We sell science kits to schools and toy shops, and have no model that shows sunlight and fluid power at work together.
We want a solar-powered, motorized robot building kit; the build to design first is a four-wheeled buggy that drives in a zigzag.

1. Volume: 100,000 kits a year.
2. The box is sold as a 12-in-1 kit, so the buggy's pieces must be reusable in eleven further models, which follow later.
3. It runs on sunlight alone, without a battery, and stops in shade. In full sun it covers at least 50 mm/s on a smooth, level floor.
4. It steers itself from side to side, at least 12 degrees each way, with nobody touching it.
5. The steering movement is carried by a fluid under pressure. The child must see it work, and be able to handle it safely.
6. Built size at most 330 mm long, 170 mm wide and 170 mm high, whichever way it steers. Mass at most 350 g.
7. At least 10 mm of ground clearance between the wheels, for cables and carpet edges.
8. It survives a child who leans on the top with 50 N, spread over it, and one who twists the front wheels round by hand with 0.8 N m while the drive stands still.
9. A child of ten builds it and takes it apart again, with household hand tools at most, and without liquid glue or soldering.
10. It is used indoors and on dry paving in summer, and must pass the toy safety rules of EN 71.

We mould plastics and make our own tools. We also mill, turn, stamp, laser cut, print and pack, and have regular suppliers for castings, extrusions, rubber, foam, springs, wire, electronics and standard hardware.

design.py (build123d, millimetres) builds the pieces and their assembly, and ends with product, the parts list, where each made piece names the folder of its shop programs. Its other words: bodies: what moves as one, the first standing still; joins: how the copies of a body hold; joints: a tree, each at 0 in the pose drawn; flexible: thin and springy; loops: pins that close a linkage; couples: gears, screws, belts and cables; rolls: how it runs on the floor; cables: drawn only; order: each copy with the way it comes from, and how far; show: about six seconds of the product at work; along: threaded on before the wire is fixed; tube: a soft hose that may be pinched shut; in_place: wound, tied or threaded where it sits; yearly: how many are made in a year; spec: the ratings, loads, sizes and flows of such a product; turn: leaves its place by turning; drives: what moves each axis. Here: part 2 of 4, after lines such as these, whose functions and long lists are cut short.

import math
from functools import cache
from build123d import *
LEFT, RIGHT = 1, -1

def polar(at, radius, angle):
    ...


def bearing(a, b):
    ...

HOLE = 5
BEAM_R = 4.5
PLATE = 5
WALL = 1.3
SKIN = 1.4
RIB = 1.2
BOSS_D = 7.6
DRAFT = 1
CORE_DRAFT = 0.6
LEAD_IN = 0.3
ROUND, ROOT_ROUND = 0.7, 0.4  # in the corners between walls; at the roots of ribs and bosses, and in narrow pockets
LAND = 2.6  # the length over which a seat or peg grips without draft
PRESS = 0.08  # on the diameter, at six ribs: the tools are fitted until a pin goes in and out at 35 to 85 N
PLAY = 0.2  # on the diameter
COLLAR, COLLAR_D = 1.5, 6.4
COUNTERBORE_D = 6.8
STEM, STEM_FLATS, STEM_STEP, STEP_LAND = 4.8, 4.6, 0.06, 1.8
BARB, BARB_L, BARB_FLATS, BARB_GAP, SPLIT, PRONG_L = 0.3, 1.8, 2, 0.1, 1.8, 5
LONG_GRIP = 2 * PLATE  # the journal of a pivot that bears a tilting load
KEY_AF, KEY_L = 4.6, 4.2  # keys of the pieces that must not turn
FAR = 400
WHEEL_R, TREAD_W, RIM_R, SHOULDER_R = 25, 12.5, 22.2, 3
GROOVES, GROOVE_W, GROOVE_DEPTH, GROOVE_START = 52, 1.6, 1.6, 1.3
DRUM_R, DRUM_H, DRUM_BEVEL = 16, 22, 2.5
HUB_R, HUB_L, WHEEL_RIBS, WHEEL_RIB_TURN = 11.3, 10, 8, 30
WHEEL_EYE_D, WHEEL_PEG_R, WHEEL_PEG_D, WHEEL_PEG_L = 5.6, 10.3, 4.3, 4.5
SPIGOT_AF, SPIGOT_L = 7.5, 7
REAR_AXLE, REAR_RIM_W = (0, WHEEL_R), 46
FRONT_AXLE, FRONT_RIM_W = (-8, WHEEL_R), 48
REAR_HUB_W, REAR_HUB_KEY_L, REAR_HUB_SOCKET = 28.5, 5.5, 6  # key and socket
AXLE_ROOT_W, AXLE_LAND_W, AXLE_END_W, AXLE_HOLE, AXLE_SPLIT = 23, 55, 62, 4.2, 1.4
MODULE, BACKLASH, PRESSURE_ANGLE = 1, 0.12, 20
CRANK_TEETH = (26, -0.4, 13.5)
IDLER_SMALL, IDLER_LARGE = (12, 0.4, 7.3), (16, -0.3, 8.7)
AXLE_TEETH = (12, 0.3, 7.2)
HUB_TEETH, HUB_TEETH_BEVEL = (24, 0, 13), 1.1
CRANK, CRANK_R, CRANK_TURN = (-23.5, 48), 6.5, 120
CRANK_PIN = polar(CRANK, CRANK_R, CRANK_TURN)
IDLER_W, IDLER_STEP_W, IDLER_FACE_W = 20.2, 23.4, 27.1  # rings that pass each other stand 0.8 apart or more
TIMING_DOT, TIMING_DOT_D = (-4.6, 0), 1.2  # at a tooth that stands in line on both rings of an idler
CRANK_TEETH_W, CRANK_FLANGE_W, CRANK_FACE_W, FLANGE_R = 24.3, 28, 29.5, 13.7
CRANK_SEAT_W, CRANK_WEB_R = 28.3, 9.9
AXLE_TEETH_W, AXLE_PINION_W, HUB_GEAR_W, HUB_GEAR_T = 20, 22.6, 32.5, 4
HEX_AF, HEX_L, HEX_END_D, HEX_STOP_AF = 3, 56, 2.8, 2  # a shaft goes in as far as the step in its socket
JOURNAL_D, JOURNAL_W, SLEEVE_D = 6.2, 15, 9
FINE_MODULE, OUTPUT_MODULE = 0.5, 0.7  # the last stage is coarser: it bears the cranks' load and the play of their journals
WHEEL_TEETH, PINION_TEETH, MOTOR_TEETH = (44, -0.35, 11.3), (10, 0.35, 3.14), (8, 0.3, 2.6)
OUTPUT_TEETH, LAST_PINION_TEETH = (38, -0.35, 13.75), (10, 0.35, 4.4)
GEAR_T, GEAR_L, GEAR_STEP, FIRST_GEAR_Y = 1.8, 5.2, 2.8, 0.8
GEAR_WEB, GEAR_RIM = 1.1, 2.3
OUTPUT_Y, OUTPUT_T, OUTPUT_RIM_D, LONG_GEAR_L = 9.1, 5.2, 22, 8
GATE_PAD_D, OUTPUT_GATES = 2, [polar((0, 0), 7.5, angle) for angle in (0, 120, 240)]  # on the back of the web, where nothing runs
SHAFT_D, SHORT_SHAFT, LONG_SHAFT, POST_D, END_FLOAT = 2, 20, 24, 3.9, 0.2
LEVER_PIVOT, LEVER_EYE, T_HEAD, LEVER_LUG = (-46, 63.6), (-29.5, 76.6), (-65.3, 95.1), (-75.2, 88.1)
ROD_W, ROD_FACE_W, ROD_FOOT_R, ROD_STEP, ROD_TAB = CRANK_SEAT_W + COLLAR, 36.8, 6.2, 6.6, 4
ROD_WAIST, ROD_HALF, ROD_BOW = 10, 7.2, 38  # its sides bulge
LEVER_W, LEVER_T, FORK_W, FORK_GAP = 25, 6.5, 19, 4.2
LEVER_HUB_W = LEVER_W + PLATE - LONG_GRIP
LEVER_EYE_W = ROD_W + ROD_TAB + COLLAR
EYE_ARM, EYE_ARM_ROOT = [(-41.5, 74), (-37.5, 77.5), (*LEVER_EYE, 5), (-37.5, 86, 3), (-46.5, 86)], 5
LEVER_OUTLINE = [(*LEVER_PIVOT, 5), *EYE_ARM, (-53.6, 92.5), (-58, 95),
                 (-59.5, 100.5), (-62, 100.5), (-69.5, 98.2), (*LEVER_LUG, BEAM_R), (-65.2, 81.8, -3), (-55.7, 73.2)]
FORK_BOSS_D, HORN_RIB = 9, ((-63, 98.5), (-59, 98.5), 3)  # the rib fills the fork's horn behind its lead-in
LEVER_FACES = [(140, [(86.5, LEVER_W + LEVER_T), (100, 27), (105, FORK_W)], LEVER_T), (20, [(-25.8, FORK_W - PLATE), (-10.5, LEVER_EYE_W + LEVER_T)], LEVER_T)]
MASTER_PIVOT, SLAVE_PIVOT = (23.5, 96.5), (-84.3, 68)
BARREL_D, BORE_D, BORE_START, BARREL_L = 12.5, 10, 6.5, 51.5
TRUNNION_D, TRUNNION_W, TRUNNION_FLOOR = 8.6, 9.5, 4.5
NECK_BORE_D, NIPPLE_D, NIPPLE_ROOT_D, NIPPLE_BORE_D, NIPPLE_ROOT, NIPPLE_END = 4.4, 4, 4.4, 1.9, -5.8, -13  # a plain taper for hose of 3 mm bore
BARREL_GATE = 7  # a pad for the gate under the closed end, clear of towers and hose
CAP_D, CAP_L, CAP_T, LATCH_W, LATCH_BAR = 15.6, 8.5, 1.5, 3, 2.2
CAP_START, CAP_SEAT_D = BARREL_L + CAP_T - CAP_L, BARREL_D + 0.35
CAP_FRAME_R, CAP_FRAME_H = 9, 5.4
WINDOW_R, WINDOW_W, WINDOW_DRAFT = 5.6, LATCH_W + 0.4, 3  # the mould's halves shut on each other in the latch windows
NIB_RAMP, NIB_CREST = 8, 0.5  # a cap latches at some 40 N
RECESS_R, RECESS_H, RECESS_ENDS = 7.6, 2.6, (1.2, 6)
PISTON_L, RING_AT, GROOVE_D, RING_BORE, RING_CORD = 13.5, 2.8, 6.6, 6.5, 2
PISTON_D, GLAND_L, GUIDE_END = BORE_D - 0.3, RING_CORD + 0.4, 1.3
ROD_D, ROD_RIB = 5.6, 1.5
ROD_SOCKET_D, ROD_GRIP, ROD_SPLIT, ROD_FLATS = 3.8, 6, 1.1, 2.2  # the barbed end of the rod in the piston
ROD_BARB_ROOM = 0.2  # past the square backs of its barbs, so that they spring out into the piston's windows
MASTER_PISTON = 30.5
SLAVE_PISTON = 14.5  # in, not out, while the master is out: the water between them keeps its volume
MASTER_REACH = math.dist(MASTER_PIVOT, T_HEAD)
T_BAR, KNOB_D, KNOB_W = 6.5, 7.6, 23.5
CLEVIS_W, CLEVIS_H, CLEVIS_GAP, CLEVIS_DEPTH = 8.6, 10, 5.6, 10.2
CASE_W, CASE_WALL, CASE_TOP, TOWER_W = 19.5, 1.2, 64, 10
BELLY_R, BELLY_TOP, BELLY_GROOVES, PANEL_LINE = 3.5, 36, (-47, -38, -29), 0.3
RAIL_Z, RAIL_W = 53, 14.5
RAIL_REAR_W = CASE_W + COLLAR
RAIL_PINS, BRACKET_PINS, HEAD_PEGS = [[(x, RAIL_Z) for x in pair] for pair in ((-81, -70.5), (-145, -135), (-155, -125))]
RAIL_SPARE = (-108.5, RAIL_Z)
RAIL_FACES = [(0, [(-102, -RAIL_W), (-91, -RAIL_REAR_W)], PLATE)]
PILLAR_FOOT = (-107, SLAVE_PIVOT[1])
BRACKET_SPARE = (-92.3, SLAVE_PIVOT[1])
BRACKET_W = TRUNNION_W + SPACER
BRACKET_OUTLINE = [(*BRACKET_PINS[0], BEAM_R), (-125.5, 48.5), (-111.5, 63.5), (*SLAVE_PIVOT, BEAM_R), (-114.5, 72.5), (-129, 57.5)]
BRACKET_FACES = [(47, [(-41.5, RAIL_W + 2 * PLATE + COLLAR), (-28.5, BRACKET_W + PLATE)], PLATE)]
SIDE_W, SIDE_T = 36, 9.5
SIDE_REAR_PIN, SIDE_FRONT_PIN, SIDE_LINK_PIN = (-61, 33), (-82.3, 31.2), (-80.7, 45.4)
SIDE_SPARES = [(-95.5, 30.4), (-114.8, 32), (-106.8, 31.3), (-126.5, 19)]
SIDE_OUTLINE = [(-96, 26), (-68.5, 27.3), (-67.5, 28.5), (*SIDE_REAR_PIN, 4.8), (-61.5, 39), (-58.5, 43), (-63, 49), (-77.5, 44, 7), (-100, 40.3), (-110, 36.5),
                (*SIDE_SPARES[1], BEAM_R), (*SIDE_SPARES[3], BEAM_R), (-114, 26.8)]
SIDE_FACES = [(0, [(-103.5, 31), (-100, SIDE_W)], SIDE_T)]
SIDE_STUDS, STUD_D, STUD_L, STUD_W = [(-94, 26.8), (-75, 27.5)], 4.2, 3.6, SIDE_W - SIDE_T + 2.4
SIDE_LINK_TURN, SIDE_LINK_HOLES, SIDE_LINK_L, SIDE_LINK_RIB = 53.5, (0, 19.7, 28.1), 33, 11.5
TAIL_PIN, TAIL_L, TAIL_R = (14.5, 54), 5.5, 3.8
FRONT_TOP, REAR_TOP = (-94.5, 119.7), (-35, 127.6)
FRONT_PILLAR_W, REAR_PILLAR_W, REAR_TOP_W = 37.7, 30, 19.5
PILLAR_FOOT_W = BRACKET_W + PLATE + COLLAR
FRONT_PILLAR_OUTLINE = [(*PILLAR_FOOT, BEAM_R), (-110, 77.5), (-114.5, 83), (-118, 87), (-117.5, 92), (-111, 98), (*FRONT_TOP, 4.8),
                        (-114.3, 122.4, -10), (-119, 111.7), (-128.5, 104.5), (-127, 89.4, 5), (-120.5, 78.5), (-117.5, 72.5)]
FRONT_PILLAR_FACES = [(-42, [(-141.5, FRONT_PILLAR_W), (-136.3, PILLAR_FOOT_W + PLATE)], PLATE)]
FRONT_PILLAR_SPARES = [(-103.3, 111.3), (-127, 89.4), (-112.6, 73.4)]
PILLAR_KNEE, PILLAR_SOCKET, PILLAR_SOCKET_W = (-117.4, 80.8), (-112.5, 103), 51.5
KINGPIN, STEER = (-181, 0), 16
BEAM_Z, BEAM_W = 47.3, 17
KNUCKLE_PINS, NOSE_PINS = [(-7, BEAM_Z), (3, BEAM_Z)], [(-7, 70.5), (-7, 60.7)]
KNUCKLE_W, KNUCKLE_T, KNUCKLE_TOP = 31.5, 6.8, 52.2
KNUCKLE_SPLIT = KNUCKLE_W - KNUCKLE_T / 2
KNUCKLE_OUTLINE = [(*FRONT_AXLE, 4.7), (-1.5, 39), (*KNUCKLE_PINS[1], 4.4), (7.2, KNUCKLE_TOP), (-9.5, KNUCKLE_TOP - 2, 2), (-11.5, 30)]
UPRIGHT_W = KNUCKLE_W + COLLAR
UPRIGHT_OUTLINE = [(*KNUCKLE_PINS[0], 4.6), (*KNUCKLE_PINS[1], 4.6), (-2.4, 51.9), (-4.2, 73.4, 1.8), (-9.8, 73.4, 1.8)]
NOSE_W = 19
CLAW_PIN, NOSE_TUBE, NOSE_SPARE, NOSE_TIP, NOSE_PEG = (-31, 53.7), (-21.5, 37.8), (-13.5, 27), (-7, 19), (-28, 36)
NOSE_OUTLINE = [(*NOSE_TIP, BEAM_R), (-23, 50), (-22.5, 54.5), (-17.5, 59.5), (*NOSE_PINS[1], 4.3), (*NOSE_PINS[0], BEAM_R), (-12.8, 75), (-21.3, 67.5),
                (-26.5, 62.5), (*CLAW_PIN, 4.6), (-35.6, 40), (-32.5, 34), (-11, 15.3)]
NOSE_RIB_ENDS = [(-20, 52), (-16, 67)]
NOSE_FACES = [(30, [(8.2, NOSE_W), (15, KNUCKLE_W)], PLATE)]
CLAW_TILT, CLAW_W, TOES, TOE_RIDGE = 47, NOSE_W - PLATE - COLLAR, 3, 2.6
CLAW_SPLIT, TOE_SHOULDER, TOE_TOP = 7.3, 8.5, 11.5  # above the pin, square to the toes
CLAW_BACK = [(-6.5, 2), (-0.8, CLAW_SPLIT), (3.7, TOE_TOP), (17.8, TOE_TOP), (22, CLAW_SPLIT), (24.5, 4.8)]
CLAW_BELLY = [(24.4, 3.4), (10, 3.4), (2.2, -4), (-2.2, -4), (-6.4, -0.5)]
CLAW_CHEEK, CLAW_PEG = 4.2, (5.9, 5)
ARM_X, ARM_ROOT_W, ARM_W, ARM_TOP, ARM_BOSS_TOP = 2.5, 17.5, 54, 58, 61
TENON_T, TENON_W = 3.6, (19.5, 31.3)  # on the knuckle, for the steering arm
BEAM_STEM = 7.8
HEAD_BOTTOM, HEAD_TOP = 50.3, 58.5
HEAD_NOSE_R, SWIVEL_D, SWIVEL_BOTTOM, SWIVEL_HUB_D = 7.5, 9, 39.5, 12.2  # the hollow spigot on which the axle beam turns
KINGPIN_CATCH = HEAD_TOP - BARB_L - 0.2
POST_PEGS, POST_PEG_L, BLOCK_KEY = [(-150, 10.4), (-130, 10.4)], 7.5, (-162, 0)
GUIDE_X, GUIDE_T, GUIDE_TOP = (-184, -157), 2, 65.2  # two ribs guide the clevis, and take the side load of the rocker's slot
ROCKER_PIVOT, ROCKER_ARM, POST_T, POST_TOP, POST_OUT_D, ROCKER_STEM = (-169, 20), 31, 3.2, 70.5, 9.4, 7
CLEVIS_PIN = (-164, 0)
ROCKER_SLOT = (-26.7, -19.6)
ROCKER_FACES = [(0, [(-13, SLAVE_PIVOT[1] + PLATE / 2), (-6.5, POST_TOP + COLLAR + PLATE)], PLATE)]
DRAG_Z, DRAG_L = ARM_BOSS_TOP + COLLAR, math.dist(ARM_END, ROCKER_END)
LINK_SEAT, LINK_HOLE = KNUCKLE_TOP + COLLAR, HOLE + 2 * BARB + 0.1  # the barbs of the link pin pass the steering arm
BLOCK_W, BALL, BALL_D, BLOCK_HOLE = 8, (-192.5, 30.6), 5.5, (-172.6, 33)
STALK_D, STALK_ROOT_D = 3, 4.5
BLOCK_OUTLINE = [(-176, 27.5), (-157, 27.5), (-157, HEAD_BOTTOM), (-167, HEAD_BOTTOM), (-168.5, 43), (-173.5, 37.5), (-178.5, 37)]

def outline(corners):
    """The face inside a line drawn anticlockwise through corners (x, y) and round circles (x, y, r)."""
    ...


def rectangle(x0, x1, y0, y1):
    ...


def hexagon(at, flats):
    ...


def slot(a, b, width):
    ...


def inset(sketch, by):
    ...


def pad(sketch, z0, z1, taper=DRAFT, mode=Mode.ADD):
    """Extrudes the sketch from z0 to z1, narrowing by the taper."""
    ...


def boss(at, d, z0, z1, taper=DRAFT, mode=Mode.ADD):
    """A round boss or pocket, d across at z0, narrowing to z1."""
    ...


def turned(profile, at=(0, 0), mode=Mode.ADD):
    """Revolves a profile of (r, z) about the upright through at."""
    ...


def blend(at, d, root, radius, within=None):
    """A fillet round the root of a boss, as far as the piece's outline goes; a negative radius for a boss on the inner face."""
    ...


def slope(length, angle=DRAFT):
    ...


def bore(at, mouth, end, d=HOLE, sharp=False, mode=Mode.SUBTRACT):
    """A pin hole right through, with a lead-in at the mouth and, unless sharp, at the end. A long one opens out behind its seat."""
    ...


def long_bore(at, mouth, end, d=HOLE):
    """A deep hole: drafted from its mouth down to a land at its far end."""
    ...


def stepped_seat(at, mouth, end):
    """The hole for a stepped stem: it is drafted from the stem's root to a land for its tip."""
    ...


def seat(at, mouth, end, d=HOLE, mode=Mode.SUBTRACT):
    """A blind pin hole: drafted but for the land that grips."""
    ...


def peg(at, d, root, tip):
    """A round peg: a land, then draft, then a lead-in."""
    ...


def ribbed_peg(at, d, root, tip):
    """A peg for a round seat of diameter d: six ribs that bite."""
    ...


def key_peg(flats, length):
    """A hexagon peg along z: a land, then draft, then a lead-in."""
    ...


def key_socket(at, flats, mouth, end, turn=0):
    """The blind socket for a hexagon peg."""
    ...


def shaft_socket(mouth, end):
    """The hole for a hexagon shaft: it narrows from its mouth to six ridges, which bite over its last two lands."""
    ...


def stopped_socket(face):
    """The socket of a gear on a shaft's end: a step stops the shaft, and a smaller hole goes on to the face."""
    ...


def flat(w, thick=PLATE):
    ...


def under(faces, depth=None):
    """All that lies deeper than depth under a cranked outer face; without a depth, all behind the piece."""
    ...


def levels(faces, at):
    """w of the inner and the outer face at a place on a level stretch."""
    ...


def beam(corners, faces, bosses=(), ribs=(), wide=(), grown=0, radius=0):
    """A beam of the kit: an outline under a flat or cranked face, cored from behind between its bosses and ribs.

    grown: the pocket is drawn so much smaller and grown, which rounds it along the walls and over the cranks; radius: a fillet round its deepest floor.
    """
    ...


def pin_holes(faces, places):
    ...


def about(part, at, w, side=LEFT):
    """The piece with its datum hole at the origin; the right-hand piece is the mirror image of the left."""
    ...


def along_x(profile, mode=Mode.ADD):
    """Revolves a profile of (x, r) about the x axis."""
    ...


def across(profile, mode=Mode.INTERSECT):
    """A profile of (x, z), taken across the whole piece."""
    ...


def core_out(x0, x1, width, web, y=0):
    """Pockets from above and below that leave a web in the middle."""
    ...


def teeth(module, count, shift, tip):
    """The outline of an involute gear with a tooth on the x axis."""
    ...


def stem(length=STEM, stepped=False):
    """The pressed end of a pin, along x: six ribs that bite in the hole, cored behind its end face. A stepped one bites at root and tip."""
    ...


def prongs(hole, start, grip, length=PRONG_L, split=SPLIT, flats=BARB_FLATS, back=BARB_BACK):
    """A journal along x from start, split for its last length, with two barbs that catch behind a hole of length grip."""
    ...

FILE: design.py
def compound_gear(module, pinion, length):
    with BuildPart() as gear:
        pad(teeth(FINE_MODULE, *WHEEL_TEETH), 0, GEAR_T, 0)
        boss((0, 0), 2 * (WHEEL_TEETH[2] - GEAR_RIM), GEAR_T, GEAR_WEB, mode=Mode.SUBTRACT)
        pad(teeth(module, *pinion), GEAR_WEB, length, 0)
        bore((0, 0), 0, length, SHAFT_D + 0.1)
    return gear.part


def make_compound_gear():
    return compound_gear(FINE_MODULE, PINION_TEETH, GEAR_L)


def make_long_gear():
    return compound_gear(OUTPUT_MODULE, LAST_PINION_TEETH, LONG_GEAR_L)


def make_output_gear():
    """z counts from the middle plane. Its sleeve stops on the left crank gear, and spans to the right one."""
    face = OUTPUT_Y + OUTPUT_T
    with BuildPart() as gear:
        pad(teeth(OUTPUT_MODULE, *OUTPUT_TEETH), OUTPUT_Y, face, 0)
        boss((0, 0), OUTPUT_RIM_D, OUTPUT_Y, face - WALL, mode=Mode.SUBTRACT)
        boss((0, 0), JOURNAL_D + 0.2, face - WALL, -JOURNAL_W, CORE_DRAFT)
        boss((0, 0), JOURNAL_D - 0.2, face, JOURNAL_W - 0.1)
        for at in OUTPUT_GATES:
            boss(at, GATE_PAD_D, face, JOURNAL_W - 0.1, 10)
        shaft_socket(-JOURNAL_W, JOURNAL_W - 0.1)
    return gear.part


def gear_shaft(length):
    with BuildPart() as shaft:
        boss((0, 0), SHAFT_D, 0, length, 0)
        chamfer(shaft.edges().filter_by(GeomType.CIRCLE), 0.2)
    return shaft.part


def make_short_shaft():
    return gear_shaft(SHORT_SHAFT)


def make_long_shaft():
    return gear_shaft(LONG_SHAFT)


def make_hexagon_shaft():
    with BuildPart() as shaft:
        pad(hexagon((0, 0), HEX_AF), -HEX_L / 2, HEX_L / 2, 0)
        end, flat_r = HEX_L / 2, HEX_END_D / 2
        turned([(0, -end), (flat_r, -end), (flat_r + 1, 1 - end), (flat_r + 1, end - 1), (flat_r, end), (0, end)], mode=Mode.INTERSECT)
    return shaft.part


def journal(top):
    """The hub of an outer gear: it runs in the casing's wall and bears on it with a shoulder."""
    shoulder = CASE_W + END_FLOAT
    peg((0, 0), JOURNAL_D, shoulder, JOURNAL_W)
    boss((0, 0), SLEEVE_D - 1.4, top, shoulder, CORE_DRAFT)


def toothed_rim(gear, inside_d, z0, z1, bevel=0):
    tip = gear[2]
    with BuildPart() as rim:
        pad(teeth(MODULE, *gear), z0, z1, 0)
        boss((0, 0), inside_d, z0, z1, mode=Mode.SUBTRACT)
        if bevel:
            turned([(tip - bevel, z0), (tip + 1, z0), (tip + 1, z0 + bevel + 1)], mode=Mode.SUBTRACT)
    add(rim.part)


def make_crank_gear():
    with BuildPart() as web:  # round the whole stem of the crank pin, and clear of the idlers
        boss((CRANK_R, 0), BOSS_D + 1, CRANK_FLANGE_W, CRANK_SEAT_W - STEM)
        boss((0, 0), 2 * CRANK_WEB_R + 0.1, CRANK_FLANGE_W, CRANK_SEAT_W - STEM, CORE_DRAFT, Mode.INTERSECT)
    with BuildPart() as gear:
        boss((0, 0), 2 * FLANGE_R, CRANK_FLANGE_W, CRANK_FACE_W)
        fillet(gear.edges().group_by(Axis.Z)[-1], 0.5)
        journal(CRANK_FLANGE_W)
        add(web.part)
        boss((CRANK_R, 0), COUNTERBORE_D, CRANK_FACE_W, CRANK_SEAT_W, mode=Mode.SUBTRACT)
        bore((CRANK_R, 0), CRANK_SEAT_W, CRANK_SEAT_W - PLATE - 0.3, sharp=True)
        stopped_socket(CRANK_FACE_W)
        pad(hexagon((0, 0), KEY_AF), CRANK_FACE_W, CRANK_FACE_W - PANEL_LINE, 15, Mode.SUBTRACT)
        toothed_rim(CRANK_TEETH, 19.4, CRANK_TEETH_W, CRANK_FLANGE_W)
    return about(gear.part, (0, 0), CASE_W)


def make_idler():
    step, face, mouth = IDLER_STEP_W - IDLER_W, IDLER_FACE_W - IDLER_W, CASE_W + COLLAR - IDLER_W
    with BuildPart() as gear:
        pad(teeth(MODULE, *IDLER_LARGE), 0, step, 0)
        pad(teeth(MODULE, *IDLER_SMALL), step, face, 0)
        for start, end in ((0, mouth), (face, mouth + PLATE)):
            boss((0, 0), COUNTERBORE_D, start, end, mode=Mode.SUBTRACT)
        bore((0, 0), mouth, mouth + PLATE, sharp=True)
        boss(TIMING_DOT, TIMING_DOT_D, face, face - PANEL_LINE, 15, Mode.SUBTRACT)
    return gear.part


def make_axle_pinion():
    face, end = AXLE_PINION_W, REAR_HUB_W + REAR_HUB_KEY_L
    with BuildPart() as gear:
        journal(AXLE_TEETH_W)
        pad(teeth(MODULE, *AXLE_TEETH), AXLE_TEETH_W, face, 0)
        boss((0, 0), SLEEVE_D + 0.4, face, REAR_HUB_W, CORE_DRAFT)
        add(Pos(0, 0, REAR_HUB_W) * key_peg(SPIGOT_AF + PRESS, REAR_HUB_KEY_L))
        boss((0, 0), HOLE + 0.3, end, HEX_L / 2 + COLLAR, mode=Mode.SUBTRACT)
        stopped_socket(HEX_L / 2 + COLLAR)
    return about(gear.part, (0, 0), CASE_W)


# ======================================================================== wheels
def make_wheel():
    side, face, moat = TREAD_W - WALL, DRUM_H - WALL, TREAD_W - 1.5
    with BuildPart() as ribs:
        for k in range(WHEEL_RIBS // 2):
            with BuildPart(mode=Mode.PRIVATE) as blade:
                pad(rectangle(-WHEEL_R, WHEEL_R, -0.85, 0.85), DRUM_H, -HUB_L, CORE_DRAFT)
            add(Rot(0, 0, WHEEL_RIB_TURN + k * 360 / WHEEL_RIBS) * blade.part)
        turned([(HUB_R - 0.5, 1 - HUB_L), (DRUM_R + 1, 1), (RIM_R + 0.5, 1), (RIM_R + 0.5, side), (DRUM_R + 3, side), (DRUM_R + 1.6, moat - 0.5), (DRUM_R - 0.8, moat - 0.5),
                (DRUM_R - 0.8, face - 1.2), (DRUM_R - 2.8, face + 0.6), (HUB_R - 0.5, face + 0.6)], mode=Mode.INTERSECT)
    with BuildPart() as groove:
        pad(slot((WHEEL_R - GROOVE_DEPTH + GROOVE_W / 2, 0), (WHEEL_R + 1, 0), GROOVE_W), GROOVE_START, TREAD_W + 1, -CORE_DRAFT)
    with BuildPart() as wheel:
        with BuildSketch(Plane.XZ.rotated((0, 0, WHEEL_RIB_TURN))) as section:
            Polygon((RIM_R, 0), (WHEEL_R, 0), (WHEEL_R - 0.15, TREAD_W), (DRUM_R + 1.3, TREAD_W), (DRUM_R + 1.1, moat), (DRUM_R, moat),
                    (DRUM_R - 0.2, DRUM_H - DRUM_BEVEL), (DRUM_R - 0.2 - DRUM_BEVEL, DRUM_H), (0, DRUM_H),
                    (0, -HUB_L), (5.3, -HUB_L), (5.6, face), (HUB_R - 1.3, face), (HUB_R - 1, -HUB_L), (HUB_R, -HUB_L), (HUB_R + 0.3, face),
                    (DRUM_R - 3.2, face), (DRUM_R - 1.5, face - 1.7), (DRUM_R - 1.3, moat - WALL), (DRUM_R + 2, moat - WALL), (DRUM_R + 3.5, side),
                    (RIM_R - 1.7, side), (RIM_R - 0.15, side - 1.5), align=None)
            for corner, radius in (((WHEEL_R, TREAD_W), SHOULDER_R), ((DRUM_R + 1.3, TREAD_W), 0.9)):
                fillet(section.vertices().sort_by_distance(corner)[0], radius)
            fillet(section.vertices().filter_by_position(Axis.Y, face - 0.01, face + 0.01), ROUND)
            fillet(section.vertices().filter_by_position(Axis.Y, side - 1.51, side + 0.01).filter_by_position(Axis.X, DRUM_R + 3, RIM_R), ROUND)
        revolve(axis=Axis.Z)
        add(ribs.part)
        flanks = wheel.faces().filter_by(GeomType.PLANE) - wheel.faces().filter_by(Plane.XY)
        fillet([edge for flank in flanks for edge in flank.edges() if edge.bounding_box().max.Z > 1.1], ROOT_ROUND)
        for angle in (0, 90):
            at = polar((0, 0), WHEEL_PEG_R, angle)
            peg(at, WHEEL_PEG_D, DRUM_H, DRUM_H + WHEEL_PEG_L)
            boss(at, 1.6, DRUM_H + WHEEL_PEG_L, DRUM_H, mode=Mode.SUBTRACT)
        key_socket((0, 0), SPIGOT_AF, -HUB_L, SPIGOT_L + 0.5 - HUB_L)
        boss((0, 0), SPIGOT_AF - 0.2, SPIGOT_L + 0.5 - HUB_L, face, CORE_DRAFT, Mode.SUBTRACT)
        boss((0, 0), WHEEL_EYE_D, face, DRUM_H, mode=Mode.SUBTRACT)
        with PolarLocations(0, GROOVES):
            add(groove.part, mode=Mode.SUBTRACT)
    return wheel.part


def make_rear_hub():
    length, socket = REAR_RIM_W - HUB_L - REAR_HUB_W, REAR_HUB_SOCKET
    with BuildPart() as hub:
        turned([(0, 0), (HUB_R, 0), (HUB_R - 0.15, length), (HUB_R - 1.3, length), (HUB_R - 1.45, WALL), (5.7, WALL), (5.55, length), (0, length)])
        fillet(hub.edges().filter_by_position(Axis.Z, WALL - 0.01, WALL + 0.01).filter_by(GeomType.CIRCLE), ROUND)
        add(Pos(0, 0, length) * key_peg(SPIGOT_AF + PRESS, SPIGOT_L))
        boss((0, 0), HOLE + 0.3, length + SPIGOT_L, socket, mode=Mode.SUBTRACT)
        key_socket((0, 0), SPIGOT_AF, 0, socket)
    return hub.part


def make_hub_gear():
    face, land, end = (w - HUB_GEAR_W for w in (FRONT_RIM_W - HUB_L, AXLE_LAND_W, AXLE_END_W))
    web, mouth = HUB_GEAR_T, KNUCKLE_W + COLLAR - HUB_GEAR_W
    with BuildPart() as gear:
        boss((0, 0), 2 * FLANGE_R - 0.8, web, face)
        boss((0, 0), BOSS_D + 0.4, web, mouth)
        for angle, d in ((0, 2.4), (-90, 3.6)):  # sockets for the cranks of the walking builds
            at = polar((0, 0), 6.9, angle)
            boss(at, 6.8, web, 0)
            seat(at, 0, web, d)
        add(Pos(0, 0, face) * key_peg(SPIGOT_AF + PRESS, SPIGOT_L))
        boss((0, 0), SPIGOT_AF - 0.4, face + SPIGOT_L, end, CORE_DRAFT)  # a sleeve that reaches under the tread
        turned([(0, mouth), (HOLE / 2 + LEAD_IN, mouth), (HOLE / 2, mouth + LEAD_IN), (HOLE / 2 - slope(PLATE, CORE_DRAFT), mouth + PLATE),
                (AXLE_HOLE / 2 + slope(end - land, CORE_DRAFT), land), (AXLE_HOLE / 2, end), (0, end)], mode=Mode.SUBTRACT)
        toothed_rim(HUB_TEETH, 18.8, 0, web, HUB_TEETH_BEVEL)
    return gear.part


# ======================================================================== pump and hydraulics
def make_connecting_rod():
    length, tab, face = math.dist(CRANK_PIN, LEVER_EYE), ROD_TAB, ROD_FACE_W - ROD_W
    step = length - ROD_STEP
    corners = [(0, 0, ROD_FOOT_R), (ROD_WAIST, ROD_BOW - ROD_HALF, ROD_BOW), (length, 0, 4.7), (ROD_WAIST, ROD_HALF - ROD_BOW, ROD_BOW)]
    with BuildPart() as notch:
        with BuildSketch(Plane.XZ) as section:
            Polygon((step, tab), (length + 9, tab), (length + 9, face + 1), (step - 0.1, face + 1), align=None)
            fillet(section.vertices().sort_by_distance((step, tab))[0], 1.4)
        extrude(amount=FAR, both=True)
    with BuildPart() as rod:
        beam(corners, [(0, [(0, face)], face)], wide=[((0, 0), 10.6)], ribs=[((step + 2, -9), (step + 2, 9), 2 * ROD_STEP - 5), ((length, -9), (length, 9), 12)])
        fillet(rod.edges().group_by(Axis.Z)[-1], 1)
        add(notch.part, mode=Mode.SUBTRACT)
        pad(rectangle(step - 1, step + 2.7, -4.2, 4.2), 0, tab - SKIN, mode=Mode.SUBTRACT)
        boss((0, 0), COUNTERBORE_D + 0.6, face, PLATE, mode=Mode.SUBTRACT)
        bore((0, 0), 0, PLATE, sharp=True)
        bore((length, 0), 0, tab)
    return rod.part


def fork(at, w0, w1):
    """A hole that is open upward through a throat narrower than its journal."""
    x, z, r = *at, FORK_GAP / 2
    pad(outline([(x + r, z), (x + r, z + 2), (x + r + 2, z + 6), (x - r - 2, z + 6), (x - r, z + 2), (x - r, z)]), w0, w1, -CORE_DRAFT, Mode.SUBTRACT)
    boss(at, HOLE, w0, w1, 0, Mode.SUBTRACT)


def eye_arm():
    """The arm of the lever's eye, with both flanks carried on straight to the foot of its ramp."""
    lower, bend, _, knee, upper = EYE_ARM
    back = bearing(knee, upper) + math.degrees(math.asin(knee[2] / math.dist(knee[:2], upper)))
    return outline([polar(lower, EYE_ARM_ROOT, bearing(bend, lower)), *EYE_ARM[1:-1], polar(upper, EYE_ARM_ROOT, back)])


@cache
def lever():
    with BuildPart() as envelope:  # the ramp is only as wide as the eye's arm
        pad(eye_arm(), FORK_W - PLATE - LEVER_T, LEVER_EYE_W + LEVER_T)
        add(under(LEVER_FACES[:1], 0))
    with BuildPart() as part:
        beam(LEVER_OUTLINE, LEVER_FACES, ribs=[HORN_RIB], wide=[(LEVER_PIVOT, 9.4), (LEVER_EYE, 9), (LEVER_LUG, 9), (T_HEAD, FORK_BOSS_D)], grown=ROUND)
        add(envelope.part, mode=Mode.INTERSECT)
        boss(LEVER_PIVOT, BOSS_D + 0.6, LEVER_W, LEVER_HUB_W)
        boss(LEVER_EYE, 8.6, LEVER_EYE_W + LEVER_T, LEVER_EYE_W + LEVER_T + 0.5)
        long_bore(LEVER_PIVOT, LEVER_HUB_W, LEVER_W + PLATE)
        bore(LEVER_EYE, LEVER_EYE_W, LEVER_EYE_W + PLATE, sharp=True)
        for at, w in ((LEVER_PIVOT, LEVER_W), (LEVER_EYE, LEVER_EYE_W)):
            boss(at, COLLAR_D, w + LEVER_T + 0.5, w + PLATE, mode=Mode.SUBTRACT)
        bore(LEVER_LUG, FORK_W - LEVER_T, FORK_W, sharp=True)
        boss(LEVER_LUG, COLLAR_D, FORK_W, FORK_W - 1, mode=Mode.SUBTRACT)
        fork(T_HEAD, FORK_W - LEVER_T, FORK_W)
    return part.part


def make_lever_left():
    return about(lever(), LEVER_PIVOT, LEVER_W)


def make_lever_right():
    return about(lever(), LEVER_PIVOT, LEVER_W, RIGHT)


def barrel_room():
    """The water's room: bore, neck and the passage through the nipple."""
    with BuildPart() as room:
        along_x([(NIPPLE_END, 0), (BARREL_L, 0), (BARREL_L, BORE_D / 2 + 0.25), (BARREL_L - 0.8, BORE_D / 2), (BORE_START, BORE_D / 2),
                 (BORE_START - 0.8, NECK_BORE_D / 2), (-2.5, NECK_BORE_D / 2 - 0.15), (-4.5, NIPPLE_BORE_D / 2 + 0.1), (NIPPLE_END, NIPPLE_BORE_D / 2)])
    return room.part


def make_barrel():
    r, neck, nipple = BARREL_D / 2, TRUNNION_D / 2 - 0.5, NIPPLE_D / 2
    latch, crest = CAP_START + LATCH_BAR + 0.1, CAP_SEAT_D / 2 + BARB
    with BuildPart() as nibs:  # rounded to the cap's bore
        along_x([(latch, 0), (latch, crest), (latch + NIB_CREST, crest), (latch + NIB_CREST + slope(crest - r + 0.05, 90 - NIB_RAMP), r - 0.05), (BARREL_L, 0)])
        pad(rectangle(latch, BARREL_L, -CAP_D, CAP_D), -LATCH_W / 2, LATCH_W / 2, 0, Mode.INTERSECT)
    with BuildPart() as part:
        along_x([(NIPPLE_END, 0), (BARREL_L, 0), (BARREL_L, r), (BORE_START - 1, r), (BORE_START - 2.5, neck), (-3, neck), (NIPPLE_ROOT, NIPPLE_ROOT_D / 2),
                 (NIPPLE_END + 0.3, nipple), (NIPPLE_END, nipple - 0.3)])
        add(nibs.part)
        for way in (1, -1):
            pad(rectangle(BARREL_GATE - GATE_PAD_D / 2, BARREL_GATE + GATE_PAD_D / 2, -crest, 0.5 - r), 0, way * WALL / 2)
            boss((0, 0), TRUNNION_D, 0, way * TRUNNION_W)
            seat((0, 0), way * TRUNNION_W, way * TRUNNION_FLOOR)
        add(barrel_room(), mode=Mode.SUBTRACT)
    return part.part


def cap_recess(way, reach, mode=Mode.ADD):
    pad(rectangle(-RECESS_H / 2, RECESS_H / 2, *sorted((way * RECESS_R, way * reach))), *RECESS_ENDS, 0, mode)


def latch_window(way):
    with BuildPart() as window:
        pad(rectangle(*sorted((way * WINDOW_R, way * CAP_FRAME_R)), -WINDOW_W / 2, WINDOW_W / 2), LATCH_BAR, CAP_L, -WINDOW_DRAFT)
    return window.part


def make_cap():
    with BuildPart() as cap:
        boss((0, 0), CAP_D, 0, CAP_L)
        chamfer(cap.edges().group_by(Axis.Z)[-1], 0.4)
        pad(rectangle(-CAP_FRAME_H / 2, CAP_FRAME_H / 2, -CAP_FRAME_R, CAP_FRAME_R), 0, CAP_L - 1.8)
        pad(rectangle(-CAP_FRAME_H / 2 + 0.2, CAP_FRAME_H / 2 - 0.2, 0.2 - CAP_FRAME_R, CAP_FRAME_R - 0.2), CAP_L - 1.8, CAP_L - 0.5, 45)
        boss((0, 0), CAP_SEAT_D, 0, CAP_L - CAP_T, CORE_DRAFT, Mode.SUBTRACT)
        bore((0, 0), CAP_L - CAP_T, CAP_L, ROD_D + 0.3)
        for way in (1, -1):  # latch windows, and the recesses of the side frames
            add(latch_window(way), mode=Mode.SUBTRACT)
            cap_recess(way, CAP_FRAME_R, Mode.SUBTRACT)
    return cap.part


def barb_window(way, reach, mode=Mode.ADD):
    """The room for one of the rod's barbs, on the dry side of the ring."""
    catch = PISTON_L - ROD_GRIP - BARB_GAP + ROD_BARB_ROOM
    pad(rectangle(-ROD_FLATS / 2 - 0.2, ROD_FLATS / 2 + 0.2, *sorted((way * 1.2, way * reach))), catch - BARB_L - 0.2, catch, 0, mode)


def make_piston():
    """Head and stem, along z. The ring's seat is a plain round that no parting crosses."""
    r, stem_r, socket = PISTON_D / 2, GROOVE_D / 2, ROD_SOCKET_D / 2
    flank, end = RING_AT - GLAND_L / 2, PISTON_L - GUIDE_END
    root, tail = stem_r + slope(RING_AT - flank), stem_r - slope(end - LEAD_IN - RING_AT)
    with BuildPart() as piston:
        turned([(0, 0), (r - 0.4, 0), (r - 0.02, 0.4), (r, flank), (root, flank), (tail, end - LEAD_IN), (tail - LEAD_IN, end),
                (socket + 0.15, end), (socket + 0.05, end - 0.15), (socket, PISTON_L - ROD_GRIP), (socket - 0.15, SKIN), (0, SKIN)])
        for way in (1, -1):
            barb_window(way, r, Mode.SUBTRACT)
    return piston.part


def make_piston_guide():
    """A ribbed cup, pushed on the piston's stem and backed by the rod's shoulder: its flange closes the ring's groove."""
    r, back, floor = PISTON_D / 2, RING_AT + GLAND_L / 2, PISTON_L - GUIDE_END
    with BuildPart() as ribs:
        for a, b in ((r + 1, RIB / 2), (RIB / 2, r + 1)):
            pad(rectangle(-a, a, -b, b), back, PISTON_L, CORE_DRAFT)
        boss((0, 0), PISTON_D, back, PISTON_L, CORE_DRAFT, Mode.INTERSECT)
    with BuildPart() as guide:
        boss((0, 0), PISTON_D, back, back + RIB, CORE_DRAFT)
        boss((0, 0), GROOVE_D + 2, back, PISTON_L, CORE_DRAFT)
        add(ribs.part)
        boss((0, 0), GROOVE_D - 2 * slope(back - RING_AT) - PRESS / 2, back, floor, mode=Mode.SUBTRACT)
        bore((0, 0), PISTON_L, floor, ROD_SOCKET_D + 2 * BARB + 0.1, sharp=True)
    return guide.part


def make_piston_ring():
    with BuildPart() as ring:
        Torus((RING_BORE + RING_CORD) / 2, RING_CORD / 2)
    return ring.part


def cross(start, end, d):
    """Four ribs along x, within a round of d."""
    with BuildPart() as ribs:
        with BuildSketch(Plane.YZ.offset(start)):
            Rectangle(d, ROD_RIB)
            Rectangle(ROD_RIB, d)
            Circle(d / 2, mode=Mode.INTERSECT)
        extrude(amount=end - start)
    return ribs.part


def ribbed_rod(length):
    """A piston rod of cross section, with the barbed end that snaps into the piston."""
    with BuildPart() as end:
        prongs(ROD_SOCKET_D, 0, ROD_GRIP, PRONG_L, ROD_SPLIT, ROD_FLATS, 85)  # square backs: it stays in
    with BuildPart() as rod:
        add(cross(0, length, ROD_D))
        along_x([(0, 0), (1.3, 0), (1.2, ROD_D / 2), (0, ROD_D / 2)])
        add(Rot(0, 0, 180) * end.part)
    add(rod.part)

def make_master_rod():
    length, bar, neck = MASTER_REACH - MASTER_PISTON - PISTON_L, FORK_W - LEVER_T - 0.3, KNOB_W - SKIN
    washer, r = FORK_W + 0.3, (HOLE - PLAY) / 2

    def disc(x0, x1, d, edge=0.1):
        along_x([(x0, 0), (x1, 0), (x1 - 0.05, d / 2 - edge), (x1 - edge - 0.05, d / 2), (x0 + 0.07, d / 2)])

    with BuildPart() as end:
        along_x([(bar - 0.5, 0), (washer + 0.5, 0), (washer + 0.5, r), (bar - 0.5, r)])
        core_out(bar + 0.6, washer - 0.6, 1.6, 1.6)
        for way in (1, -1):  # flats that pass the fork's throat only while the cylinder stands upright
            pad(rectangle(bar - 2, washer + 1, -HOLE, HOLE), way * (FORK_GAP - PLAY) / 2, way * HOLE, 0, Mode.SUBTRACT)
        disc(bar - RIB, bar, KNOB_D)
        disc(washer, washer + 1, KNOB_D)
        disc(neck, KNOB_W, KNOB_D, 0.4)
        add([cross(0, bar - 0.5, T_BAR), cross(washer + 0.5, neck + 0.5, T_BAR)])
    with BuildPart() as rod:
        ribbed_rod(length)
        add([Pos(length) * Rot(0, 0, way * 90) * end.part for way in (1, -1)])
    return rod.part


SLAVE_ROD_L = SLAVE_PIVOT[0] - CLEVIS_PIN[0] - SLAVE_PISTON - PISTON_L


def make_slave_rod():
    root, tip, h, gap = SLAVE_ROD_L - CLEVIS_DEPTH, SLAVE_ROD_L + 4.3, CLEVIS_H / 2, CLEVIS_GAP / 2
    with BuildPart() as rod:
        ribbed_rod(root - 1)
        for way in (1, -1):
            pad(outline([(root - 2.5, -h + 1.5), (root - 1, -h), (tip, -h), (tip, -gap), (root, -gap), (root, gap), (tip, gap), (tip, h),
                         (root - 1, h), (root - 2.5, h - 1.5)]), 0, way * CLEVIS_W / 2, CORE_DRAFT)
        with Locations((SLAVE_ROD_L, 0, 0)):
            Cylinder(HOLE / 2, 2 * CLEVIS_H, rotation=(90, 0, 0), mode=Mode.SUBTRACT)
    return rod.part


# ======================================================================== chassis
@cache
def rail():
    """The right rail, whose ribbed side looks outward."""
    holes = [*RAIL_PINS, RAIL_SPARE, *BRACKET_PINS, *HEAD_PEGS]
    with BuildPart() as part:
        beam([(*HEAD_PEGS[0], BEAM_R), (*RAIL_PINS[1], BEAM_R)], RAIL_FACES, holes, [(RAIL_SPARE, RAIL_PINS[0], RIB)])
        pin_holes(RAIL_FACES, holes)
    return part.part


def make_rail_left():
    return about(rail(), RAIL_PINS[1], -RAIL_REAR_W, RIGHT)


def make_rail_right():
    return about(rail(), RAIL_PINS[1], -RAIL_REAR_W)


@cache
def bracket():
    holes = [*BRACKET_PINS, PILLAR_FOOT, BRACKET_SPARE, SLAVE_PIVOT]
    with BuildPart() as part:
        beam(BRACKET_OUTLINE, BRACKET_FACES, holes, [(BRACKET_SPARE, SLAVE_PIVOT, BOSS_D)], grown=ROUND)
        pin_holes(BRACKET_FACES, holes)
        for at in (BRACKET_SPARE, SLAVE_PIVOT):
            boss(at, COLLAR_D, BRACKET_W + PLATE, BRACKET_W + PLATE - 0.8, mode=Mode.SUBTRACT)
    return part.part


def make_bracket_left():
    return about(bracket(), SLAVE_PIVOT, BRACKET_W)


def make_bracket_right():
    return about(bracket(), SLAVE_PIVOT, BRACKET_W, RIGHT)


@cache
def side_plate():
    inner, wide = SIDE_W - SIDE_T, [SIDE_FRONT_PIN, *SIDE_SPARES[:2]]
    with BuildPart() as part:
        beam(SIDE_OUTLINE, SIDE_FACES, [SIDE_LINK_PIN, *SIDE_SPARES[2:]], [(SIDE_SPARES[1], SIDE_SPARES[2], BOSS_D), (SIDE_LINK_PIN, SIDE_FRONT_PIN, RIB)],
             [*[(at, 9.2) for at in wide], (SIDE_REAR_PIN, 9.8)], grown=ROUND)
        for x, z in SIDE_STUDS:
            add(Pos(x, z, STUD_W) * Rot(90, 0, 0) * stud())
        pin_holes(SIDE_FACES, [SIDE_FRONT_PIN, *SIDE_SPARES])
        boss(SIDE_SPARES[0], HOLE + 2 * LEAD_IN, inner, inner - PLATE, -DRAFT, Mode.SUBTRACT)  # on through the crank behind it
        for at in (SIDE_REAR_PIN, SIDE_LINK_PIN):
            bore(at, SIDE_W, inner)
        for at in wide:
            face = levels(SIDE_FACES, at)[1]
            boss(at, COLLAR_D, face, face - SIDE_T + PLATE, mode=Mode.SUBTRACT)
        boss(SIDE_REAR_PIN, COUNTERBORE_D + 0.4, inner, SIDE_W - PLATE, mode=Mode.SUBTRACT)
        for at in (SIDE_REAR_PIN, SIDE_SPARES[2]):
            face = levels(SIDE_FACES, at)[1]
            boss(at, COLLAR_D, face, face - 0.6, mode=Mode.SUBTRACT)
    return part.part


def stud():
    with BuildPart() as part:
        peg((0, 0), STUD_D, 0, STUD_L)
    return part.part


def make_side_plate_left():
    return about(side_plate(), SIDE_REAR_PIN, SIDE_W)


def make_side_plate_right():
    return about(side_plate(), SIDE_REAR_PIN, SIDE_W, RIGHT)


def make_side_link():
    holes = [(x, 0) for x in SIDE_LINK_HOLES]
    with BuildPart() as link:
        beam([(0, 0, BEAM_R), (SIDE_LINK_L, -BEAM_R), (SIDE_LINK_L, BEAM_R)], flat(PLATE), holes, [(*holes[1:], BOSS_D)])
        chamfer(link.edges().group_by(Axis.Z)[-1], 0.3)
        boss((SIDE_LINK_RIB, BEAM_R + 0.7), 3, 0, PLATE + 0.8)
        pin_holes(flat(PLATE), holes)
    return link.part


def make_tail_link():
    with BuildPart() as link:
        pad(outline([(0, 0, TAIL_R), (TAIL_L, -TAIL_R), (TAIL_L, TAIL_R)]), 0, PLATE)
        bore((0, 0), 0, PLATE)
    return link.part


def make_steering_head():
    rear, front, half = HEAD_PEGS[1][0] + BEAM_R, HEAD_PEGS[0][0] - 3.5, RAIL_W - 0.05
    plan = outline([(*KINGPIN, HEAD_NOSE_R), (front, -half), (rear, -half), (rear, half), (front, half)])
    thrust, gap = BEAM_Z + PLATE / 2, (CLEVIS_W + 1.5 * PLAY) / 2
    with BuildPart() as pockets:
        pad(inset(plan, WALL), HEAD_BOTTOM, HEAD_TOP - SKIN)
        for at, d in ((KINGPIN, SWIVEL_D + 1), (BLOCK_KEY, BOSS_D), *[(at, BOSS_D) for at in POST_PEGS]):
            boss(at, d, HEAD_BOTTOM, HEAD_TOP, -DRAFT, Mode.SUBTRACT)
        for a, b in (((KINGPIN[0], 0), (rear, 0)), ((-140, -half), (-140, half))):
            pad(slot(a, b, RIB + 0.2), HEAD_TOP, HEAD_BOTTOM, CORE_DRAFT, Mode.SUBTRACT)
        fillet(pockets.edges() - pockets.edges().group_by(Axis.Z)[0], ROOT_ROUND)
    with BuildPart() as head:
        pad(plan, RAIL_Z, HEAD_TOP)
        pad(plan, RAIL_Z, HEAD_BOTTOM)
        add(pockets.part, mode=Mode.SUBTRACT)
        add([Pos(x, way * (half - 0.1), RAIL_Z) * Rot(0, 0, way * 90) * stem() for x, _ in HEAD_PEGS for way in (1, -1)])
        turned([(0, HEAD_BOTTOM), (SWIVEL_HUB_D / 2 - 1.1, HEAD_BOTTOM), (SWIVEL_HUB_D / 2 - 1.1, thrust), (0, thrust)], KINGPIN)
        boss(KINGPIN, SWIVEL_D, thrust, SWIVEL_BOTTOM, CORE_DRAFT)
        chamfer(head.edges().group_by(Axis.Z)[0], LEAD_IN)
        for way in (1, -1):
            pad(rectangle(*GUIDE_X, *sorted((way * gap, way * (gap + GUIDE_T)))), HEAD_TOP, GUIDE_TOP, CORE_DRAFT)
        boss(KINGPIN, COUNTERBORE_D, HEAD_TOP, KINGPIN_CATCH, mode=Mode.SUBTRACT)
        bore(KINGPIN, KINGPIN_CATCH - PLATE, KINGPIN_CATCH, sharp=True)
        boss(KINGPIN, HOLE + 0.6, SWIVEL_BOTTOM, KINGPIN_CATCH - PLATE, CORE_DRAFT, Mode.SUBTRACT)
        for at in POST_PEGS:
            bore(at, HEAD_TOP, HEAD_BOTTOM)
        key_socket(BLOCK_KEY, KEY_AF, HEAD_BOTTOM, HEAD_BOTTOM + KEY_L + LEAD_IN)
    return about(head.part, KINGPIN, RAIL_Z)


def make_ball_block():
    with BuildPart() as pocket:
        pad(inset(outline(BLOCK_OUTLINE), SKIN), BLOCK_W, 0.8)
        boss(BLOCK_HOLE, BOSS_D + 1.6, BLOCK_W, 0, -DRAFT, Mode.SUBTRACT)
    with BuildPart() as pockets:
        add(pocket.solids().sort_by(SortBy.VOLUME)[-1])
        fillet(pockets.edges() - pockets.edges().group_by(Axis.Z)[-1], ROUND)
        mirror(about=Plane.XY)
    with BuildPart() as block:
        for way in (1, -1):
            pad(outline(BLOCK_OUTLINE), 0, way * BLOCK_W)
        add(pockets.part, mode=Mode.SUBTRACT)
        bore(BLOCK_HOLE, -BLOCK_W, BLOCK_W)
        with Locations(BALL):
            Sphere(BALL_D / 2, rotation=(0, 90, 0))
            Cone(STALK_D / 2, STALK_ROOT_D / 2, BLOCK_OUTLINE[0][0] - BALL[0], rotation=(0, 90, 0), align=(Align.CENTER, Align.CENTER, Align.MIN))
        add(Pos(BLOCK_KEY[0], HEAD_BOTTOM - 0.1) * Rot(-90, 0, 0) * key_peg(KEY_AF + PRESS, KEY_L))
    return about(block.part, (BLOCK_KEY[0], HEAD_BOTTOM), 0)


# ======================================================================== steering linkage
def make_rocker_post():
    """A wide foot on two long pegs, with a gusset up to the post."""
    top, (first, last) = HEAD_TOP + POST_T, POST_PEGS
    with BuildPart() as post:
        pad(outline([(*ROCKER_PIVOT, POST_OUT_D / 2 + 0.3), (-160, first[1], 3.6), (*last, 3.6)]), HEAD_TOP, top)
        boss(ROCKER_PIVOT, POST_OUT_D, top, POST_TOP)
        pad(slot(ROCKER_PIVOT, (first[0], 14.5), GUIDE_T), top, GUIDE_TOP)
        for at in POST_PEGS:
            ribbed_peg(at, HOLE, HEAD_TOP, HEAD_TOP - POST_PEG_L)
            boss(at, 1.8, top, HEAD_TOP - POST_PEG_L + WALL, mode=Mode.SUBTRACT)
        long_bore(ROCKER_PIVOT, POST_TOP, POST_TOP - LONG_GRIP)
        boss(ROCKER_PIVOT, COUNTERBORE_D, HEAD_TOP, POST_TOP - LONG_GRIP, mode=Mode.SUBTRACT)
    return about(post.part, ROCKER_PIVOT, HEAD_TOP)


def make_rocker():
    end, ends = (ROCKER_ARM, 0), [(x, 0) for x in ROCKER_SLOT]
    low, high = levels(ROCKER_FACES, ends[0])
    foot = DRAG_Z + PLATE + COLLAR
    with BuildPart() as rocker:
        beam([(*ends[0], BEAM_R), (*end, BEAM_R)], ROCKER_FACES, [], [(*ends, BOSS_D)], [((0, 0), 9.4), (end, 8.8)])
        boss(end, BOSS_D + 0.6, POST_TOP + COLLAR, foot)
        bore((0, 0), *levels(ROCKER_FACES, (0, 0)))
        bore(end, foot, POST_TOP + COLLAR + PLATE)
        pad(slot(*ends, HOLE), low, high, -CORE_DRAFT, Mode.SUBTRACT)
    return about(rocker.part, (0, 0), POST_TOP + COLLAR)


def make_drag_link():
    holes = [(0, 0), (DRAG_L, 0)]
    with BuildPart() as link:
        beam([(*at, BEAM_R) for at in holes], flat(PLATE), holes)
        boss(holes[0], 2 * BEAM_R - 0.3, PLATE, PLATE + 2.5)
        boss(holes[0], COLLAR_D, PLATE + 2.5, PLATE, mode=Mode.SUBTRACT)
        bore(holes[0], 0, PLATE, sharp=True)
        bore(holes[1], PLATE, 0, sharp=True)
    return link.part


def make_steering_arm():
    key, end, (near, far) = (KNUCKLE_SPLIT, 0), (ARM_W, 0), TENON_W
    waist = (TENON_T - PRESS) / 2
    mortise = outline([(near - 0.1, slope(key[0] - near, CORE_DRAFT) - waist), (key[0], -waist), (far + 0.1, slope(far - key[0], CORE_DRAFT) - waist),
                       (far + 0.1, waist - slope(far - key[0], CORE_DRAFT)), (key[0], waist), (near - 0.1, waist - slope(key[0] - near, CORE_DRAFT))])
    braces = [((far + 3, way * BEAM_R), (ARM_W - 5, -way * BEAM_R), RIB) for way in (1, -1)]
    with BuildPart() as arm:
        beam([(ARM_ROOT_W, -BEAM_R), (*end, BEAM_R), (ARM_ROOT_W, BEAM_R)], flat(ARM_TOP, ARM_TOP - KNUCKLE_TOP), [], [((near, 0), (far - 2, 0), 9.4), *braces], [(end, 9.4)], radius=ROUND)
        boss(end, 2 * BEAM_R - 0.4, ARM_TOP, ARM_BOSS_TOP)
        long_bore(end, ARM_BOSS_TOP, LINK_SEAT, LINK_HOLE)
        boss(end, COUNTERBORE_D + PLAY, KNUCKLE_TOP, LINK_SEAT, mode=Mode.SUBTRACT)
        pad(mortise, KNUCKLE_TOP, KNUCKLE_TOP + LAND, 0, Mode.SUBTRACT)
        pad(mortise, KNUCKLE_TOP + LAND, KNUCKLE_TOP + KEY_L + LEAD_IN, CORE_DRAFT, Mode.SUBTRACT)
        pad(rectangle(near - 0.4, far + 0.4, -waist - LEAD_IN, waist + LEAD_IN), KNUCKLE_TOP, KNUCKLE_TOP + LEAD_IN + 0.15, 45, Mode.SUBTRACT)
    return about(arm.part, key, KNUCKLE_TOP)


# ======================================================================== front carrier
def make_axle_beam():
    end, bottom = BEAM_W - COLLAR, SWIVEL_BOTTOM + END_FLOAT - BEAM_Z
    plan = rectangle(KNUCKLE_PINS[0][0] - 4, KNUCKLE_PINS[1][0] + 4, -end, end)
    with BuildPart() as pockets:
        pad(inset(plan, SKIN), -PLATE / 2, PLATE / 2 - SKIN)
        boss((0, 0), SWIVEL_HUB_D, -PLATE / 2, PLATE / 2, -DRAFT, Mode.SUBTRACT)
        for x, _ in KNUCKLE_PINS:
            pad(slot((x, -BEAM_W), (x, BEAM_W), RIB + 0.4), PLATE / 2, -PLATE / 2, CORE_DRAFT, Mode.SUBTRACT)
        pad(rectangle(KNUCKLE_PINS[0][0], 0, -3.4, 3.4), PLATE / 2, -PLATE / 2, CORE_DRAFT, Mode.SUBTRACT)
    with BuildPart() as shank:
        along_x([(-0.5, 0), (COLLAR - 0.05, 0), (COLLAR - 0.05, HOLE / 2), (-0.5, HOLE / 2)])
        core_out(0, COLLAR + 0.8, 1.4, 1.6)
        add(Pos(COLLAR - 0.1) * stem(BEAM_STEM, stepped=True))
    with BuildPart() as part:
        for way in (1, -1):
            pad(plan, 0, way * PLATE / 2)
            add([Pos(x, way * end) * Rot(0, 0, way * 90) * shank.part for x, _ in KNUCKLE_PINS])
        add([cell for cell in pockets.solids() if cell.volume > 6], mode=Mode.SUBTRACT)
        boss((0, 0), SWIVEL_HUB_D, -PLATE / 2, bottom, CORE_DRAFT)
        boss((0, 0), SWIVEL_D + PLAY, PLATE / 2, bottom, CORE_DRAFT, Mode.SUBTRACT)
    return part.part


@cache
def knuckle():
    inner = KNUCKLE_W - KNUCKLE_T
    with BuildPart() as pocket:
        pad(inset(outline(KNUCKLE_OUTLINE), SKIN), inner, KNUCKLE_W - SKIN)
        boss(FRONT_AXLE, 9.4, inner, KNUCKLE_W, -DRAFT, Mode.SUBTRACT)
        pad(rectangle(-20, 20, BEAM_Z - 4.5, KNUCKLE_TOP), KNUCKLE_W, inner, mode=Mode.SUBTRACT)
    with BuildPart() as part:
        for w in (inner, KNUCKLE_W):
            pad(outline(KNUCKLE_OUTLINE), KNUCKLE_SPLIT, w)
            pad(rectangle(FRONT_AXLE[0] - 6.5, FRONT_AXLE[0] - 4, WHEEL_R - 1.6, WHEEL_R + 0.6), KNUCKLE_SPLIT, w)  # toe
        add(pocket.part, mode=Mode.SUBTRACT)
        for at in KNUCKLE_PINS:
            boss(at, BOSS_D + 0.8, inner, BEAM_W)
            seat(at, KNUCKLE_W, KNUCKLE_W - PLATE)
            stepped_seat(at, BEAM_W, BEAM_W + BEAM_STEM + 0.2)
        boss(FRONT_AXLE, BOSS_D + 0.8, inner, AXLE_ROOT_W)
        stepped_seat(FRONT_AXLE, KNUCKLE_W, AXLE_ROOT_W)
        for w in TENON_W:
            pad(rectangle(ARM_X - TENON_T / 2, ARM_X + TENON_T / 2, KNUCKLE_TOP - 1.6, KNUCKLE_TOP + KEY_L), KNUCKLE_SPLIT, w, CORE_DRAFT)
    return part.part


def make_knuckle_left():
    return about(knuckle(), FRONT_AXLE, KNUCKLE_SPLIT)


def make_knuckle_right():
    return about(knuckle(), FRONT_AXLE, KNUCKLE_SPLIT, RIGHT)


@cache
def upright():
    faces, holes, x = flat(UPRIGHT_W + PLATE), [*KNUCKLE_PINS, *NOSE_PINS], NOSE_PINS[0][0]
    with BuildPart() as part:
        beam(UPRIGHT_OUTLINE, faces, holes)
        chamfer(part.edges().group_by(Axis.Z)[-1], 0.3)
        pin_holes(faces, holes)
        pad(rectangle(x - 3, x + 3, 52.3, 56.8), UPRIGHT_W + PLATE, UPRIGHT_W + PLATE - PANEL_LINE, mode=Mode.SUBTRACT)  # field for the part number
    return part.part


def make_upright_left():
    return about(upright(), KNUCKLE_PINS[0], UPRIGHT_W)


def make_upright_right():
    return about(upright(), KNUCKLE_PINS[0], UPRIGHT_W, RIGHT)


@cache
def nose_plate():
    inner, holes = NOSE_W - PLATE, [*NOSE_PINS, CLAW_PIN, NOSE_SPARE]
    ties = [(at, polar(at, 4, 35), 6) for at in (NOSE_TUBE, NOSE_SPARE)]  # these bosses join the rear wall
    with BuildPart() as part:
        beam(NOSE_OUTLINE, NOSE_FACES, [*holes, NOSE_TIP], [*[(CLAW_PIN, end, RIB) for end in NOSE_RIB_ENDS], (NOSE_SPARE, NOSE_TIP, 3), *ties], grown=ROUND)
        boss(NOSE_TUBE, BOSS_D + 1, NOSE_W - 1, COLLAR / 2)
        blend(NOSE_TUBE, BOSS_D + 1, NOSE_W - SKIN, -2, inset(outline(NOSE_OUTLINE), 0.6))
        boss(NOSE_TIP, 2 * BEAM_R - 0.4, NOSE_W, NOSE_W + 2)
        peg(NOSE_PEG, 4.4, NOSE_W, NOSE_W + 7)
        pin_holes(NOSE_FACES, holes)
        bore(NOSE_TIP, inner, NOSE_W + 2)
        bore(NOSE_TUBE, COLLAR / 2, COLLAR / 2 + PLATE, sharp=True)
        boss(NOSE_TUBE, 6.2, NOSE_W, COLLAR / 2 + PLATE, 2, Mode.SUBTRACT)
    return part.part


def make_nose_plate_left():
    return about(nose_plate(), NOSE_PINS[0], KNUCKLE_W)


def make_nose_plate_right():
    return about(nose_plate(), NOSE_PINS[0], KNUCKLE_W, RIGHT)


def make_claw():
    """x runs along the toes from the pin, y across, z square to their backs."""
    pitch, tab, tip, heel = 2 * CLAW_W / TOES, CLAW_BACK[0][0], CLAW_BACK[2][0] - 0.4, CLAW_BACK[-1][0]
    plan = outline([(tab - 1, -CLAW_W), (heel + 1, -CLAW_W), (heel + 1, CLAW_W), (tip, CLAW_W), (tip, pitch - CLAW_W), (tab - 1, pitch - CLAW_W)])
    with BuildPart() as hollow:
        pad(rectangle(tab + SKIN, heel - 3.5, CLAW_CHEEK - CLAW_W, 2 * CLAW_W), -HOLE, CLAW_SPLIT)
        across([(tab, -HOLE), (heel, -HOLE), (heel, TOE_TOP), *[(x + SKIN, z - SKIN / 2) for x, z in CLAW_BACK[2::-1]]])
    with BuildPart() as claw:
        pad(plan, CLAW_SPLIT, TOE_TOP)
        pad(plan, CLAW_SPLIT, -HOLE)
        across([*CLAW_BACK, *CLAW_BELLY])
        with BuildSketch(Plane.YZ):
            with Locations([(pitch * k - CLAW_W, 0) for k in range(TOES + 1)]):
                flank = (pitch - TOE_RIDGE) / 2
                Polygon((-0.5, TOE_SHOULDER), (0.5, TOE_SHOULDER), (flank, TOE_TOP), (-flank, TOE_TOP), align=None)
        extrude(amount=FAR, both=True, mode=Mode.SUBTRACT)
        add(hollow.part, mode=Mode.SUBTRACT)
        for k in range(1, TOES):
            y = pitch * (k + 0.5) - CLAW_W
            pad(rectangle(tip + SKIN, CLAW_BACK[3][0] + 1.5, y - 2.4, y + 2.4), CLAW_SPLIT, TOE_TOP - SKIN, 32, Mode.SUBTRACT)
        with Locations((0, CLAW_CHEEK / 2 - CLAW_W, 0)):
            Cylinder(HOLE / 2, CLAW_CHEEK + 1, rotation=(90, 0, 0), mode=Mode.SUBTRACT)
        with Locations((CLAW_PEG[0], -CLAW_W, CLAW_PEG[1])):
            Cylinder(1, 2.6, rotation=(90, 0, 0))
    return claw.part


# ======================================================================== pillars and roof
@cache
def front_pillar():
    holes, inner = [PILLAR_FOOT, FRONT_TOP, *FRONT_PILLAR_SPARES], FRONT_PILLAR_W - PLATE
    ribs = [(FRONT_PILLAR_SPARES[1], PILLAR_KNEE, RIB - 0.1), (PILLAR_KNEE, FRONT_PILLAR_SPARES[2], RIB), (FRONT_PILLAR_SPARES[2], PILLAR_FOOT, BOSS_D)]
    with BuildPart() as part:
        beam(FRONT_PILLAR_OUTLINE, FRONT_PILLAR_FACES, holes, ribs, [(PILLAR_SOCKET, 9.4), (FRONT_PILLAR_SPARES[0], 8.8)], radius=ROUND)
        boss(PILLAR_SOCKET, 9.6, FRONT_PILLAR_W, PILLAR_SOCKET_W)
        blend(PILLAR_SOCKET, 9.6, FRONT_PILLAR_W, 2, inset(outline(FRONT_PILLAR_OUTLINE), 0.3))
        pin_holes(FRONT_PILLAR_FACES, holes[:-1])
        boss(holes[-1], HOLE, PILLAR_FOOT_W, FRONT_PILLAR_W, -CORE_DRAFT, Mode.SUBTRACT)
        boss(PILLAR_FOOT, COLLAR_D, PILLAR_FOOT_W + PLATE, PILLAR_FOOT_W + PLATE - 0.8, mode=Mode.SUBTRACT)
        boss(PILLAR_SOCKET, 6, PILLAR_SOCKET_W, FRONT_PILLAR_W + 2, mode=Mode.SUBTRACT)
        boss(PILLAR_SOCKET, 6, inner, FRONT_PILLAR_W, mode=Mode.SUBTRACT)
    return part.part
